**Background**
Small offices, libraries and people who keep journals still date paper by hand. We want to sell them a rotary date stamp, a hand stamp on which day, month and year are each turned to the wanted date. It comes with an open box that it stands in, head down, so that inked type never touches the desk. It is bought mostly as a gift and should look like one. We plan 50,000 sets a year.

**Goals**
- Print any date on one line, for at least ten years from 2023.
- Characters at least 3.5 mm high. The line has to fit a 27 mm date field on printed forms.
- Each part of the date is set alone with one fingertip, with no more than 8 N, and stays where it is set.
- An even print at a push of up to 40 N, with the type faces level within 0.15 mm.
- The user can feel which way up the date will print.

**Constraints**
- Ink comes from ordinary separate pads. Hard parts stay at least 1 mm clear of the paper.
- A full push of 150 N, square on the table, leaves no permanent bend.
- Stamp: no more than 95 mm long and 36 mm wide.
- Box: no more than 50 by 35 mm and 25 mm high, with the type at least 1 mm above its floor.
- Stamp and box together: no more than 60 g, to stay in the planned postage step.
- Indoor use, about 20 prints a day for ten years, in contact with stamp ink and room air.
- Cost aim: 2.50 euros a set, ex works, at the volume above.

## Design

The hard part is the date itself. A month needs twelve places. At 4 mm type I want about 6 mm from one place to the next, so twelve places are about 72 mm round.

**Where twelve places go**

The simplest stamp has rigid type wheels. Twelve faces at 6 mm make a wheel about 23 mm across. But the type must then be the outermost thing on the wheel, or the finger rim hits the paper first, so the user would turn the date by its inked faces. I choose endless rubber bands instead. Each runs round a drum on an axle and over a bar at the tip. The finger rim sits up at the axle and can be larger than the drum.

One day band with 31 places would be 186 mm round and put the tip about 80 mm from the axle. With a frame top and a handle, that breaks the 95 mm limit. So there are two day bands with ten digits and two dashes each, one for tens and one for units. All four bands then have twelve places, one loop length, one drum section and one bar. The year band covers 2023 to 2034. The two day bands are the same piece, and so are their wheels, which saves moulds against the cost aim.

A band bends only at thin hinges between flat blocks, so the drum has flats. With eight flats it is 13.4 mm across. Ten would make it about 17.4 mm, and a finger on the same rim would have to push 1.3 times as hard, about 10 N at worst. Six would leave about 9.3 mm, with no room to core the plastic between hub and drum. Eight it is: 45° of wheel moves one place. A rib on each corner runs between the lugs behind the blocks and drives the band.

The bands are 8, 6.5, 3 and 3 mm wide. Each wheel is a 1.2 mm serrated flange moulded in one with its drum, and each band has 0.3 mm of side play. The second day wheel faces the first, with a 0.9 mm spacer between the bands. That leaves 7.5 mm between the two day rims. The tightest gap is 6.8 mm, from the month rim to the first day rim. Whether a fingertip turns one alone there is to be tested; if not, the month wheel must be wider. The spacer's sleeve rides on the wheels' hubs. The stack is 9.5 + 8 + 4.5 + 4.5 + 0.9 = 27.4 mm long.

**The bands as the only springs**

A roller at the tip would turn easily, but type needs a flat backing and the date needs a click. Four detent springs would add parts and cost. A fixed bridge does both jobs. It is flat wire, 5.4 by 1.5 mm, with R0.5 edges, which leaves a 4.4 mm flat behind the 4 mm type. To move on, a stiff block has to tip over the bridge's edge and stretch the band. When the next block lies flat, the tension drops.

The bands are moulded 3.5% short. I estimate 0.5 N of pull per mm of width, still to be measured. Over 20.5 mm of band and two strands, that is about 20 N drawing axle and bridge together. I let this pull hold them. The bridge's tabs lie in open notches at the leg tips. The axle passes the 4.4 mm wide end of a keyhole in each leg, then its 2.8 mm grooves drop into the 3 mm seats. The groove shoulders stop the axle sliding out and the legs spreading. No screw or clip is needed.

The bands are nitrile rubber for the ink, to be blended with PVC against ozone (the parts list names only NBR so far), because they stay stretched for life. A 0.2 mm bias-cut cotton lining, bought as tape, carries the pull and slides on the bridge.

**A push of 150 N**

The push runs from handle through neck, frame top and legs into the bridge, 75 N a leg. The bridge spans 29 mm between leg centres, and the type line covers the middle 24 mm. The bending moment is 75 × (14.5 − 6) ≈ 640 N·mm. On a section modulus of 1.9 mm³ that is about 335 MPa, and the bands' own pull adds about 45. Soft C45 can yield at that, so the wire must be hardened and tempered, which the parts list doesn't say yet. At 40 N, even a single load in the middle bends it only 40 × 29³ / (48 × 205,000 × 1.43) ≈ 0.07 mm.

The frame is a U of 1 mm DC01 sheet. A zinc casting would also fit within 36 mm, but it needs side cores for the keyholes, and a progressive die punches them in passing. The neck presses on the frame top at about 2.6 mm from the middle on average, so the moment there is 75 × (14.5 − 2.6) ≈ 890 N·mm. A flat top 15 mm deep, less the stem's 3 mm hole, would see 890 / 2 = 445 MPa and fold. I turn down a skirt at front and back. The section modulus rises to about 10 mm³ and the stress falls to about 90 MPa. A skirt 1 mm longer would be stiffer still, but would clear the rims by only 0.15 mm when they are lifted for the axle. The legs narrow toward the tip, and the rims stand at least 3.6 mm beyond the frame at front and back.

**Handle and box**

The handle is about 7.7 cm³. In brass it would weigh about 65 g, more than the whole set may. Turned beech weighs about 5 g and suits a gift. A flat for the thumb, 8.7 mm from the axis on a bulb just under 22 mm across, shows which way up the date prints. That is only true if the handle cannot turn, so a cold-headed steel stem has a square tail riveted in the frame and a knurl pressed and glued in the handle. A black beech neck stands between them, and a brass ring cut from tube is a ferrule on the handle's spigot.

A box that swallowed the wheels would need ledges to keep the type off its floor. I make the opening 22 mm wide, so the 28 mm wheels rest on the rim and the head hangs inside. The walls are beech strip with plain glued butt joints round a plywood floor. They carry only the stamp's 0.4 N, and cut joints would cost more.

**Making and assembly**

At 50,000 a year, tools pay for the frame, the headed stem and the acetal wheels and spacer. The wheels need draft and even walls. The axle is turned from free-cutting bar, and stem, axle and bridge are zinc plated. The frame gets nickel and chrome after folding. The bands are vulcanized on their tape in the outline that they have when fitted.

The stem is riveted first, while the frame is open underneath. Neck, ring and handle follow. Bands go on their wheels, the wheels are stacked with the spacer, and the bridge passes through the loops. The set slides between the legs, a vee block lifts the wheels 1.2 mm, and the axle goes in. The box is glued in a jig, then sanded and varnished.

**Check**

- Dates: met, twelve years.
- Characters and line: met, 4 mm and 23.8 mm. The two day digits stand 2.2 mm apart, the price of separate bands.
- Setting force: to be tested, as the estimate leaves almost no room. With 24.5 mm rims I estimate 6.5 to 9 N on the year wheel, up to 7.5 N on the month and 3.5 N on the days, so the year wheel could miss by 1 N. Less stretch would ease it but weaken the click, so the rims of all four wheels are 28 mm across. That brings the worst case to 9 × 24.5 / 28 ≈ 7.9 N, the month to 6.6 N and the days to 3.1 N.
- Staying set: to be tested. A wheel let go 10° short leaves its block cocked, and a lining gummed with ink could do the same. If either happens, the bridge's edges or the bands' stretch must change, and the setting force be measured again.
- Even print within 0.15 mm: to be tested. The bridge uses up to 0.07 mm of it. The tolerances of bands and notches have to be set to fit the other 0.08 mm.
- Way up by feel: met, by the flat.
- Hard parts clear of paper: met, 2.3 mm.
- 150 N: met by calculation, once the wire is hardened and tempered. The bridge then sees 335 + 45 = 380 MPa against a yield point of 490. The neck's weakest section sees 3.9 MPa, where beech takes about 50 along the grain, and a leg, even with its tip free, buckles only above 270 N. The frame top sees 890 / 10 = 89 MPa, and DC01 yields at 140 or more.
- Stamp size: met, 82.3 mm long and 32 mm over the axle.
- Box: met, 43 by 30 by 22.5 mm, with the type 5.4 mm above the floor when the stamp stands upright on its tooth tips, and still over 3 mm if the box's edges drop between teeth. The wheels stay mostly outside. The stamp's weight lies above the axle and the round rims can roll in their seat, so a knocked stamp may lean until its type touches a wall. The box needs a stop that keeps the legs upright, which isn't in the model yet. To be tested with it.
- Mass: met, about 46 g (steel 21, wood 15, plastic and rubber 10).
- Ten years of ink and air, and 20 × 365 × 10 = 73,000 prints: to be tested. The pull left in aged bands has to be measured, as it holds axle and bridge.
- Cost: not costed. Piece prices, plating and assembly time have to be added up against the 2.50 euros before release. Shared day pieces, bands as springs and butt joints serve it.

The wheels have 0.2 mm of play on the axle and 0.6 mm along it. That is loose, but they turn freely without tight tolerances.

design.py (build123d, millimetres) builds the pieces and their assembly, and ends with product, the parts list, where each made piece names the folder of its shop programs. Its other words: bodies: what moves as one, the first standing still; joins: how the copies of a body hold; joints: a tree, each at 0 in the pose drawn; after: joints that move first; holds_by: the pair that keeps a setting, or hand, or load; loose: taken away before the rest moves; order: each copy with the way it comes from, and how far; show: about six seconds of the product at work; in_place: wound, tied or threaded where it sits; yearly: how many are made in a year; spec: the ratings, loads, sizes and flows of such a product; turn: leaves its place by turning; aside: pushed off its place meanwhile.

FILE: design.py
from math import atan2, cos, degrees, radians, tan

from build123d import *


# The stamp's own axes: x along the axle, z up the handle from the top of the frame.
# Frame
SHEET, BEND_R = 1.0, 0.5
FRAME_W, FRAME_H, TOP_D, TIP_W = 30, 38, 15, 8.4
SKIRT_L, SKIRT_ANGLE = 3.6, 72  # short enough to pass the rims when the axle goes in
SHOULDER, WAIST, HIP, LEG_R = (10.4, -5.6), (8.3, -9.8), (9.3, -13.4), 0.8  # a leg's edge, (y, z)
KEYHOLE_D, KEYHOLE_RISE, SEAT_D = 4.4, 1.5, 3
PUNCH_PLAY = 0.15
# Axle and bridge
AXLE_Z, AXLE_D, AXLE_L, AXLE_CHAMFER = -17.5, 3.8, 32, 0.5
GROOVE_D, GROOVE_W = 2.8, 1.5  # the bands pull the grooves into the keyholes' seats
BRIDGE_T, BRIDGE_Z, BRIDGE_L, TAB_W, TAB_R = 1.5, -37.5, 31.6, 4.2, 0.5
BRIDGE_W, BRIDGE_EDGE = 5.4, 0.5  # flat wire with rolled round edges
BRIDGE_SPAN = 27.7  # its shoulders keep the legs off the wheels
# Wheels, each as wide as its flange, its band and the band's play
WHEEL_D, FLANGE_T, YEAR_W, MONTH_W, DAY_W, BAND_PLAY = 28, 1.2, 9.5, 8, 4.5, 0.3
TEETH, TOOTH_H, GAP_TIP, GAP_ROOT, TOOTH_R = 44, 1.1, 1.2, 0.45, 0.25
DRUM_AF, FLATS = 13.4, 8  # a block lies on each flat of the drum
RIB_D, RIB_PCD, RIB_R = 1, 14.2, 0.1  # a rib on each corner drives the band by its lugs
DRUM_WALL, HUB_D, BORE, LEAD_IN, DRAFT = 1.2, 6.4, 4, 0.4, 0.5
POCKET_DRAFT, POCKET_R = 1, 0.5
SPACER_D, SPACER_T = 21.5, 0.9
SLEEVE_D, SLEEVE_BORE, SLEEVE_L = 8.4, 6.6, 3.3  # the spacer rides on the day wheels' hubs, clear of the axle
# Bands, with heights over the lugs' faces. The raised type is the stamp's working face.
HINGE_T, BLOCK_T, TYPE_T = 1.1, 2.1, 2.8
BLOCK_L, BLOCK_ANGLE = 4.8, 83
FOLD_R, FOLD_X = 0.9, 3.1  # the hinges beside the bridge fold this far from its middle
LUG_H, LUG_ANGLE = 0.5, 70
TAPE_T = 0.2  # a lining of bias-cut cotton carries the pull, 0.5 N a mm of width, and slides on the bridge
STRETCH = 0.035  # a band is drawn unstretched, reaching into drum and bridge; fitted, it is this much longer
SEAM_W, SEAM_H, SEAM_X = 0.35, 1.9, 2.8  # two ribs across the hinge where the tape laps
TYPE_H, STROKE, TYPE_DRAFT, YEAR_TYPE_W, MONTH_TYPE_W, DAY_TYPE_W = 4, 0.4, 15, 1.5, 1.7, 2.0
YEARS = [str(year) for year in (*range(2028, 2035), *range(2023, 2028))]  # from the seam on
MONTHS = "JUL AUG SEP OCT NOV DEC JAN FEB MAR APR MAY JUN".split()
DAYS = list("67890--12345")
# Strokes of each character, as xy points on a grid 4 wide and 8 high
GLYPHS = {
    "0": "10 30 41 47 38 18 07 01 10", "1": "16 28 20", "2": "07 18 38 47 45 01 00 40",
    "3": "07 18 38 47 45 34 43 41 30 10 01,24 34", "4": "30 38 02 42", "5": "48 08 05 35 44 41 30 10 01",
    "6": "47 38 18 07 01 10 30 41 44 35 05", "7": "08 48 10", "9": "01 10 30 41 47 38 18 07 04 13 43",
    "8": "14 05 07 18 38 47 45 34 14 03 01 10 30 41 43 34", "-": "04 44", "A": "00 04 28 44 40,03 43",
    "B": "34 45 47 38 08 00 30 41 43 34 04", "C": "47 38 18 07 01 10 30 41", "D": "00 08 28 46 42 20 00",
    "E": "48 08 00 40,04 34", "F": "48 08 00,04 34", "G": "47 38 18 07 01 10 30 41 44 24",
    "J": "48 41 30 10 01 02", "L": "08 00 40", "M": "00 08 24 48 40", "N": "00 08 40 48",
    "O": "10 30 41 47 38 18 07 01 10", "P": "00 08 38 47 45 34 04", "R": "00 08 38 47 45 34 04,24 40",
    "S": "47 38 18 07 05 43 41 30 10 01", "T": "08 48,28 20", "U": "08 01 10 30 41 48",
    "V": "08 20 48", "Y": "08 24 48,24 20"}
# Neck, ring and handle, with points of their outline as (radius, z)
NECK_H, RING_H, RING_D, COVE_R = 11, 1.5, 12.5, 0.6
FOOT, FOOT_COVE, BEAD, COVE, COLLAR_Z = (5, 0.6), (4.3, 1.5), (6, 4.5), (4.7, 7.3), 10.3
THROAT, BULB, HEEL, HANDLE_TOP = (7.5, 20.5), (11, 28), (10.6, 41.5), 42
BULB_R, HEEL_R, FLAT_Y, PIP_DEPTH, PIP_ANGLE = 5, 2.5, 8.7, 0.7, 120
RING_BORE, SPIGOT_D = 11.5, 11.6  # the ring is a ferrule, pressed on the handle's end
STEM_D, STEM_L, STEM_LEAD, FLANGE_D, FLANGE_H = 4, 26, 0.5, 6, 0.8
SQUARE, RIVET_D, RIVET_H = 3, 5, 1  # riveting swells the stem's tail until it fills the frame's square hole
SOCKET_D, SOCKET_DEPTH = 3.8, 16  # the stem's knurl is pressed in wet with glue
GLUE = 0.1
# Box
BOX_L, BOX_D, BOX_H, KNEE, BEVEL = 43, 30, 22.5, 11, 3
END_T, WALL_T, EDGE_R = 3, 4, 0.6
FLOOR_T = 3  # glued in between the walls, it squares the box and stays 5 clear of the type
PLACE, HEADING, TILT = (-29.3, -19.3, 28.225), -47, 118.2  # two rims lie on the box's walls, the handle on the table

POSE = Pos(PLACE) * Rot(Z=HEADING) * Rot(X=TILT)
BEND = SHEET + BEND_R
TOP_W = FRAME_W - 2 * BEND
GROOVE_X = (FRAME_W - SHEET) / 2
STACK_W = YEAR_W + MONTH_W + 2 * DAY_W + SPACER_T
STEP = 360 / FLATS  # of a wheel, for one place
PITCH_T = LUG_H + TAPE_T / 2  # the middle of the tape in a hinge, where a band keeps its length
LOOP_Y = (DRUM_AF / 2 + BRIDGE_Z - AXLE_Z) / 2  # the middle of a band, from the axle
HANDLE_Z = NECK_H + RING_H
INSIDE_L, INSIDE_D = BOX_L - 2 * END_T, BOX_D - 2 * WALL_T
ON_BASE = (Align.CENTER, Align.CENTER, Align.MIN)


def leg_face():
    """A leg below its bend, with the keyhole for the axle and the notch for the bridge."""
    flare_z = -BEND - BEND_R
    flare_y = SHOULDER[0] - (flare_z - SHOULDER[1]) / tan(radians(SKIRT_ANGLE))
    with BuildSketch() as leg:
        with BuildLine():
            Polyline((0, -BEND), (TOP_D / 2, -BEND), (flare_y, flare_z), SHOULDER)
            ThreePointArc(SHOULDER, WAIST, HIP)
            Polyline(HIP, (TIP_W / 2, -FRAME_H), (0, -FRAME_H))
            mirror(about=Plane.YZ)
        make_face()
        fillet(leg.vertices().filter_by(lambda v: v.Y < -BEND and abs(v.X) > 1), LEG_R)
        with Locations((0, AXLE_Z + KEYHOLE_RISE)):
            Circle(KEYHOLE_D / 2, mode=Mode.SUBTRACT)
        with Locations((0, AXLE_Z + (SEAT_D - GROOVE_D) / 2)):
            Circle(SEAT_D / 2, mode=Mode.SUBTRACT)
        with Locations((0, BRIDGE_Z)):
            Rectangle(TAB_W + PUNCH_PLAY, 2 * BRIDGE_T, mode=Mode.SUBTRACT)
    return leg.face()


def make_frame():
    with BuildPart() as frame:
        with BuildSketch():
            Rectangle(TOP_W, TOP_D)
            Rectangle(SQUARE, SQUARE, mode=Mode.SUBTRACT)
        extrude(amount=-SHEET)
        end, side = frame.faces().sort_by(Axis.X)[-1], frame.faces().sort_by(Axis.Y)[-1]
        fold = Axis((0, TOP_D / 2, -BEND), (-1, 0, 0))
        skirt = [revolve(side, fold, SKIRT_ANGLE), extrude(side.rotate(fold, SKIRT_ANGLE), SKIRT_L)]
        mirror(skirt, Plane.XZ)
        knuckle = revolve(end, Axis((TOP_W / 2, 0, -BEND), (0, 1, 0)), 90)
        with BuildSketch(Plane.YZ.offset(FRAME_W / 2)):
            add(leg_face())
        leg = extrude(amount=SHEET, dir=(-1, 0, 0))
        mirror([knuckle, leg], Plane.YZ)
    return frame.part


def make_bridge():
    """The bar that backs the type. The bands pull its tabs into the legs' notches."""
    with BuildPart() as bridge:
        Box(BRIDGE_L, BRIDGE_W, BRIDGE_T, align=ON_BASE)
        fillet(bridge.edges().filter_by(Axis.X), BRIDGE_EDGE)
        with BuildSketch():
            Rectangle(BRIDGE_SPAN, 2 * BRIDGE_W)
            RectangleRounded(BRIDGE_L, TAB_W, TAB_R)
        extrude(amount=BRIDGE_T, mode=Mode.INTERSECT)
    return bridge.part


def make_axle():
    with BuildPart() as axle:
        Cylinder(AXLE_D / 2, AXLE_L)
        chamfer(axle.edges().filter_by(GeomType.CIRCLE), AXLE_CHAMFER)
        with BuildSketch(Plane.XY.offset(-GROOVE_X), Plane.XY.offset(GROOVE_X)):
            Circle(AXLE_D)
            Circle(GROOVE_D / 2, mode=Mode.SUBTRACT)
        extrude(amount=GROOVE_W / 2, both=True, mode=Mode.SUBTRACT)
    return axle.part


def wheel(width):
    """A serrated flange with a ribbed eight-sided drum and a hub, cored out between them."""
    tip, root = WHEEL_D / 2, WHEEL_D / 2 - TOOTH_H
    hub, rim, drum_l = HUB_D / 2, DRUM_AF / 2 - DRUM_WALL, width - FLANGE_T
    lean = drum_l * tan(radians(POCKET_DRAFT))
    with BuildPart() as part:
        with BuildSketch() as teeth:
            Circle(tip)
            with PolarLocations(0, TEETH, start_angle=180 / TEETH):
                Polygon((root, GAP_ROOT / 2), (root, -GAP_ROOT / 2), (tip, -GAP_TIP / 2), (tip, GAP_TIP / 2),
                        align=None, mode=Mode.SUBTRACT)
            fillet(teeth.vertices(), TOOTH_R)
        extrude(amount=FLANGE_T)
        with BuildSketch(Plane.XY.offset(FLANGE_T)) as drum:
            RegularPolygon(DRUM_AF / 2, FLATS, major_radius=False, rotation=STEP / 2)
            with PolarLocations(RIB_PCD / 2, FLATS, start_angle=STEP / 2):
                Circle(RIB_D / 2)
            fillet(drum.edges().filter_by(GeomType.LINE).vertices(), RIB_R)
        extrude(amount=drum_l, taper=DRAFT)
        with BuildSketch(Plane.XZ) as pocket:
            Polygon((hub, FLANGE_T), (rim, FLANGE_T), (rim + lean, width), (hub - lean, width), align=None)
            fillet(pocket.vertices().group_by(Axis.Y)[0], POCKET_R)
        revolve(axis=Axis.Z, mode=Mode.SUBTRACT)
        Hole(BORE / 2)
        chamfer(part.edges(Select.LAST).filter_by(GeomType.CIRCLE), LEAD_IN)
    return part.part


def make_year_wheel():
    return wheel(YEAR_W)


def make_month_wheel():
    return wheel(MONTH_W)


def make_day_wheel():
    return wheel(DAY_W)


def make_spacer():
    with BuildPart() as spacer:
        Cylinder(SPACER_D / 2, SPACER_T)
        Cylinder(SLEEVE_D / 2, SLEEVE_L)
        Hole(SLEEVE_BORE / 2)
    return spacer.part


def band_corners():
    """Where a band folds, from its seam on: the axle at the origin, the bridge toward -y."""
    radius, middle = (DRUM_AF / 2 + PITCH_T) / cos(radians(STEP / 2)), Vector(0, LOOP_Y)
    drum = [Vector(radius, 0).rotate(Axis.Z, (k + 0.5) * STEP) for k in range(FLATS)]
    bridge = [Vector(x, BRIDGE_Z - AXLE_Z - PITCH_T) for x in (-FOLD_X, FOLD_X)]
    return [middle + (corner - middle) / (1 + STRETCH) for corner in drum[:5] + bridge + drum[-1:]]


def loop(height):
    """All that a band encloses up to a height."""
    with BuildSketch() as area:
        Polygon(*band_corners(), align=None)
        fillet(area.vertices(), FOLD_R)
        offset(amount=height - PITCH_T)
    return area.face()


def stations():
    """The middle of each lug's face, evenly spaced from the seam on, with y outward."""
    path, corners = loop(PITCH_T).outer_wire(), band_corners()
    start = path.param_at_point((corners[0] + corners[1]) / 2)
    spots = [(start + k / len(MONTHS)) % 1 for k in range(len(MONTHS))]
    return [Location(path @ u, degrees(atan2((path % u).Y, (path % u).X)) + 180) * Pos(Y=-PITCH_T) for u in spots]


def band_section(lining):
    """Twelve like, flat blocks on a thin web, each with a lug behind it, less a lining that laps under the first."""
    places, web = stations(), loop(HINGE_T) - loop(LUG_H + lining)
    with BuildSketch() as section:
        add(web)
        for some, sunk in ((places[:1], 2 * lining), (places[1:], lining)):
            with Locations([place * Pos(Y=LUG_H / 2 + sunk) for place in some]):
                Trapezoid(BLOCK_L - 2 * sunk * tan(radians(LUG_ANGLE / 2)), LUG_H, LUG_ANGLE, rotation=180)
        with Locations([place * Pos(Y=LUG_H + TAPE_T) for place in places]):
            Trapezoid(BLOCK_L, BLOCK_T - LUG_H - TAPE_T, BLOCK_ANGLE, align=ON_BASE[1:])
        with Locations([places[k] * Pos(x, (SEAM_H + LUG_H + TAPE_T) / 2) for k, x in ((0, SEAM_X), (-1, -SEAM_X))]):
            SlotOverall(SEAM_H - LUG_H - TAPE_T, SEAM_W, rotation=90)
    return section.face()


def glyph(character, width):
    """One character, mirrored so that it prints the right way round, and spreading down from its face."""
    step_x, step_y = (width - STROKE) / 4, (TYPE_H - STROKE) / 8
    with BuildPart() as part:
        for stroke in GLYPHS[character].split(","):
            points = [Vector((2 - int(x)) * step_x, (int(y) - 4) * step_y) for x, y in stroke.split()]
            for a, b in zip(points, points[1:]):
                with BuildSketch():
                    SlotCenterPoint((a + b) / 2, b, STROKE)
                extrude(amount=BLOCK_T - TYPE_T, taper=-TYPE_DRAFT)
    return part.part


def band_width(wheel_w):
    return wheel_w - FLANGE_T - BAND_PLAY


def band(wheel_w, words, letter_w):
    # An endless loop of flat blocks; it is cured with its thin hinges folded as fitted, not laid flat
    font = {character: glyph(character, letter_w) for character in set("".join(words))}
    face = Plane((0, TYPE_T, 0), x_dir=(0, 0, 1), z_dir=(0, 1, 0)).location
    letters = [place * face * Pos(X=((len(word) - 1) / 2 - k) * (letter_w + STROKE)) * font[character]
               for place, word in zip(stations(), words) for k, character in enumerate(word)]
    section = band_section(TAPE_T)
    with BuildPart() as part:
        extrude(section, band_width(wheel_w) / 2, both=True)
        add(letters)
    return part.part


def tape(wheel_w):
    section = band_section(0) - band_section(TAPE_T)
    with BuildPart() as part:
        extrude(section, band_width(wheel_w) / 2, both=True)
    return part.part


def make_year_tape():
    return tape(YEAR_W)


def make_month_tape():
    return tape(MONTH_W)


def make_day_tape():
    return tape(DAY_W)


def make_year_band():
    return band(YEAR_W, YEARS, YEAR_TYPE_W)


def make_month_band():
    return band(MONTH_W, MONTHS, MONTH_TYPE_W)


def make_day_band():
    return band(DAY_W, DAYS, DAY_TYPE_W)


def make_stem():
    """Its flange stands on the frame's top, and its square tail is riveted over underneath."""
    with BuildPart() as stem:
        Cylinder(STEM_D / 2, STEM_L, align=ON_BASE)
        chamfer(stem.edges().sort_by(Axis.Z)[-1], STEM_LEAD)
        Cylinder(FLANGE_D / 2, FLANGE_H, align=ON_BASE)
        with BuildSketch():
            Rectangle(SQUARE, SQUARE)
        extrude(amount=-SHEET)
        with BuildSketch(Plane.XY.offset(-SHEET)):
            Circle(RIVET_D / 2)
        extrude(amount=-RIVET_H)
    return stem.part


def neck_profile():
    collar = (RING_D / 2, COLLAR_Z)
    with BuildSketch() as profile:
        with BuildLine():
            Polyline(collar, (RING_D / 2, NECK_H), (0, NECK_H), (0, 0), (FOOT[0], 0), FOOT, FOOT_COVE)
            ThreePointArc(FOOT_COVE, BEAD, COVE)
            TangentArc(collar, COVE, tangent=(0, -1))
        make_face()
        fillet([profile.vertices().sort_by_distance(p)[0] for p in (FOOT_COVE, COVE)], COVE_R)
    return profile.face()


def make_neck():
    with BuildPart() as neck:
        with BuildSketch(Plane.XZ):
            add(neck_profile())
        revolve(axis=Axis.Z)
        with Locations(-Plane.XY):
            CounterBoreHole(STEM_D / 2 + GLUE, FLANGE_D / 2 + GLUE, FLANGE_H + 2 * GLUE)
    return neck.part


def make_ring():
    with BuildPart() as ring:
        Cylinder(RING_D / 2, RING_H, align=ON_BASE)
        Hole(RING_BORE / 2)
    return ring.part


def handle_profile():
    with BuildSketch() as profile:
        with BuildLine():
            Polyline((0, HANDLE_TOP), (0, HANDLE_Z), (RING_D / 2, HANDLE_Z))
            ThreePointArc((RING_D / 2, HANDLE_Z), THROAT, BULB)
            Line(BULB, HEEL)
            TangentArc((0, HANDLE_TOP), HEEL, tangent=(1, 0))
        make_face()
        for corner, radius in ((BULB, BULB_R), (HEEL, HEEL_R)):
            fillet(profile.vertices().sort_by_distance(corner)[0], radius)
    return profile.face()


def make_handle():
    pip_r = PIP_DEPTH * tan(radians(PIP_ANGLE / 2))
    with BuildPart() as handle:
        with BuildSketch(Plane.XZ):
            add(handle_profile())
            Polygon((0, HANDLE_TOP - PIP_DEPTH), (2 * pip_r, HANDLE_TOP + PIP_DEPTH), (0, HANDLE_TOP + PIP_DEPTH),
                    align=None, mode=Mode.SUBTRACT)
        revolve(axis=Axis.Z)
        split(bisect_by=Plane.XZ.offset(-FLAT_Y))  # the thumb flat
        with Locations((0, 0, NECK_H)):  # the spigot stands on the neck
            Cylinder(SPIGOT_D / 2, RING_H, align=ON_BASE)
            Cylinder(SOCKET_D / 2, SOCKET_DEPTH, align=ON_BASE, mode=Mode.SUBTRACT)
    return handle.part


def wall_section():
    """A long wall's corners (y, z), from the foot of its inner face outward."""
    return [(INSIDE_D / 2, 0), (BOX_D / 2, 0), (BOX_D / 2, KNEE), (BOX_D / 2 - BEVEL, BOX_H), (INSIDE_D / 2, BOX_H)]


def make_long_wall():
    with BuildPart() as wall:
        with BuildSketch(Plane.YZ):
            Polygon(*wall_section(), align=None)
        extrude(amount=INSIDE_L / 2, both=True)
    return wall.part


def end_outline():
    side = wall_section()[1:-1]
    return side + [(-y, z) for y, z in reversed(side)]


def make_end_wall():
    """It lies on its inner face, y up."""
    with BuildPart() as wall:
        with BuildSketch():
            Polygon(*end_outline(), align=None)
        extrude(amount=END_T)
        fillet(wall.edges().group_by(Axis.Z)[-1], EDGE_R)
    return wall.part


def make_floor():
    with BuildPart() as floor:
        Box(INSIDE_L, INSIDE_D, FLOOR_T, align=ON_BASE)
    return floor.part


def on_axle(x):
    return POSE * Plane.YZ.offset(x).location * Pos(0, AXLE_Z)


def way(x, y, z):
    return tuple((POSE * Pos(x, y, z)).position - POSE.position)


if __name__ == "__main__":
    year_x = -STACK_W / 2
    month_x = year_x + YEAR_W
    day_x = month_x + MONTH_W
    year, month = on_axle(year_x + (YEAR_W + FLANGE_T) / 2), on_axle(month_x + (MONTH_W + FLANGE_T) / 2)
    days = on_axle(day_x + (DAY_W + FLANGE_T) / 2), on_axle(-year_x - (DAY_W + FLANGE_T) / 2)
    day_wheel, day_band, day_tape = make_day_wheel(), make_day_band(), make_day_tape()
    end_wall, long_wall = make_end_wall(), make_long_wall()
    assembly = Compound(children=[
        make_floor(),  # Floor-1
        *[Rot(Z=a) * long_wall for a in (0, 180)],  # Long wall
        *[Rot(Z=a) * Plane.YZ.offset(INSIDE_L / 2).location * end_wall for a in (0, 180)],  # End wall
        POSE * make_frame(),  # Frame-1
        POSE * make_stem(),  # Stem-1
        POSE * make_neck(),  # Neck-1
        POSE * Pos(Z=NECK_H) * make_ring(),  # Ring-1
        POSE * make_handle(),  # Handle-1
        POSE * Pos(Z=BRIDGE_Z) * make_bridge(),  # Bridge-1
        on_axle(0) * make_axle(),  # Axle-1
        on_axle(year_x) * make_year_wheel(),  # Year wheel-1
        on_axle(month_x) * make_month_wheel(),  # Month wheel-1
        on_axle(day_x) * day_wheel,  # Day wheel-1
        on_axle(day_x + DAY_W + SPACER_T / 2) * make_spacer(),  # Spacer-1
        on_axle(-year_x) * Rot(Y=180) * day_wheel,  # Day wheel-2
        year * make_year_band(),  # Year band-1
        year * make_year_tape(),  # Year tape-1
        month * make_month_band(),  # Month band-1
        month * make_month_tape(),  # Month tape-1
        *[place * day_band for place in days],  # Day band
        *[place * day_tape for place in days],  # Day tape
    ])

WHEELS = {name: [f"{kind} {piece}-{copy}" for piece in ("wheel", "band", "tape")]
          for name, kind, copy in (("year", "Year", 1), ("month", "Month", 1), ("units", "Day", 1), ("tens", "Day", 2))}
LOOPS = [copy for copies in WHEELS.values() for copy in copies[1:]]
PASS = KEYHOLE_RISE - (KEYHOLE_D - AXLE_D) / 2  # the lift at which the axle passes the keyholes
GRIP = (POSE * Pos(Z=BULB[1])).position
ON_PAPER = BULB[1] - AXLE_Z - band_corners()[5].Y - PITCH_T + TYPE_T - GRIP.Z  # the lift at which the upright stamp prints
LIFT = 75


def made(folder, material, finish, **more):
    return {"folder": folder, "material": material, "finish": finish, **more}


product = {
    "name": "Rotary date stamp with wooden box",
    "yearly": 50000,

    # "cherry" is the colour of the tinted varnish on the beech
    "pieces": {
        "Floor": made("floor", "plywood", "plywood"),
        "Long wall": made("long_wall", "beech", "cherry"),
        "End wall": made("end_wall", "beech", "cherry"),
        "Frame": made("frame", "steel DC01", "chrome"),
        "Stem": made("stem", "cold-heading steel C10C", "zinc steel", set=True),
        "Neck": made("neck", "beech", "black paint"),
        "Ring": made("ring", "brass C260", "brass"),
        "Handle": made("handle", "beech", "cherry"),
        "Bridge": made("bridge", "steel C45", "zinc steel"),
        "Axle": made("axle", "free-cutting steel 11SMnPb30", "zinc steel"),
        "Year wheel": made("year_wheel", "acetal (POM)", "#dcd8cc plastic"),
        "Month wheel": made("month_wheel", "acetal (POM)", "#dcd8cc plastic"),
        "Day wheel": made("day_wheel", "acetal (POM)", "#dcd8cc plastic"),
        "Spacer": made("spacer", "acetal (POM)", "#dcd8cc plastic"),
        "Year band": made("year_band", "rubber NBR", "#bdbcb7 rubber"),
        "Month band": made("month_band", "rubber NBR", "#bdbcb7 rubber"),
        "Day band": made("day_band", "rubber NBR", "#bdbcb7 rubber"),
        **{f"{kind} tape": {"bought": f"bias-cut cotton tape {band_width(width):g} x {TAPE_T}", "material": "fabric", "finish": "#bdbcb7 fabric"}
           for kind, width in (("Year", YEAR_W), ("Month", MONTH_W), ("Day", DAY_W))}},
    "bodies": {
        "box": ["Floor-1", "Long wall-1", "Long wall-2", "End wall-1", "End wall-2"],
        "stamp": ["Frame-1", "Stem-1", "Neck-1", "Ring-1", "Handle-1", "Bridge-1", "Axle-1", "Spacer-1", *LOOPS],
        **{name: copies[:1] for name, copies in WHEELS.items()}},

    "joins": [
        *[["Floor-1", f"{wall} wall-{n}", "glue"] for wall in ("Long", "End") for n in (1, 2)],
        *[[f"Long wall-{m}", f"End wall-{n}", "glue"] for m in (1, 2) for n in (1, 2)],
        ["Stem-1", "Frame-1", "stake"], ["Stem-1", "Neck-1", "glue"], ["Stem-1", "Handle-1", "press"], ["Ring-1", "Handle-1", "press"],
        *[[*copies[1:], "overmould"] for copies in WHEELS.values()]],
    "joints": [
        {"name": "hand", "type": "turn-slide", "on": "box", "moves": "stamp", "at": GRIP, "axis": [0, 0, 1],
         "about": Vector(1, 0, 0).rotate(Axis.Z, HEADING), "range": {"slide": [0, LIFT], "turn": [-TILT, 0]}, "loose": True,
         "after": {"hand.slide": LIFT}},
        # A block lying flat on the bridge is the detent; the band's lugs hold the wheel by its ribs.
        *[{"name": name, "type": "hinge", "on": "stamp", "moves": name, "at": on_axle(0).position, "axis": way(1, 0, 0),
           "holds_by": [copies[2], copies[0]]} for name, copies in WHEELS.items()]],
    "order": [
        {"put": ["Floor-1"]},
        {"put": ["Long wall-1"], "from": [0, 1, 0], "travel": 10},
        {"put": ["Long wall-2"], "from": [0, -1, 0], "travel": 10},
        {"put": ["End wall-1"], "from": [1, 0, 0], "travel": 10},
        {"put": ["End wall-2"], "from": [-1, 0, 0], "travel": 10},
        # Each band is moulded on its tape.
        *[{"group": name, "steps": [{"put": copies[2:]}, {"put": copies[1:2], "in_place": "poured"}]} for name, copies in WHEELS.items()],
        {"group": "bands", "steps": [
            {"put": ["Year wheel-1"]},
            *[{"put": [copy], "from": way(1, 0, 0), "travel": 35} for copy in (
                "@year", "Month wheel-1", "@month", "Day wheel-1", "@units", "Spacer-1", "@tens", "Day wheel-2", "Bridge-1")]]},
        {"group": "handle", "steps": [{"put": ["Handle-1"]}, {"put": ["Ring-1"], "from": way(0, 0, -1), "travel": 5}]},
        {"group": "stamp", "steps": [
            {"put": ["Frame-1"]},
            *[{"put": [copy], "from": way(0, 0, 1), "travel": 30} for copy in ("Stem-1", "Neck-1", "@handle")],
            {"put": ["@bands"], "from": way(0, 0, -1), "travel": 40},
            {"put": ["Axle-1"], "from": way(1, 0, 0), "travel": 35, "aside": {
                **dict.fromkeys(("Frame-1", "Stem-1", "Neck-1", "Ring-1", "Handle-1", "Bridge-1"), way(0, 0, -PASS)),
                **dict.fromkeys(LOOPS, way(0, 0, -PASS / 2))}}]},
        {"put": ["@stamp"], "from": [0, 0, 1], "travel": 40}],
    "show": [
        {"move": {"hand.slide": LIFT / 5}, "seconds": 0.5},
        {"move": {"year": 4 * STEP}, "seconds": 0.8},
        {"move": {"month": -3 * STEP}, "seconds": 0.7},
        {"move": {"units": 5 * STEP, "tens": STEP}, "seconds": 0.9},
        {"move": {"hand.slide": LIFT}, "seconds": 0.7},
        {"move": {"hand.turn": -TILT}, "seconds": 1},
        {"move": {"hand.slide": ON_PAPER}, "seconds": 0.8},
        {"move": {"hand.slide": LIFT}, "seconds": 0.8}],
    "spec": {"loads": [{"on": "Bridge-1", "newtons": 150, "way": way(0, 0, 1)}]},  # a hand's full force; 40 N prints
}
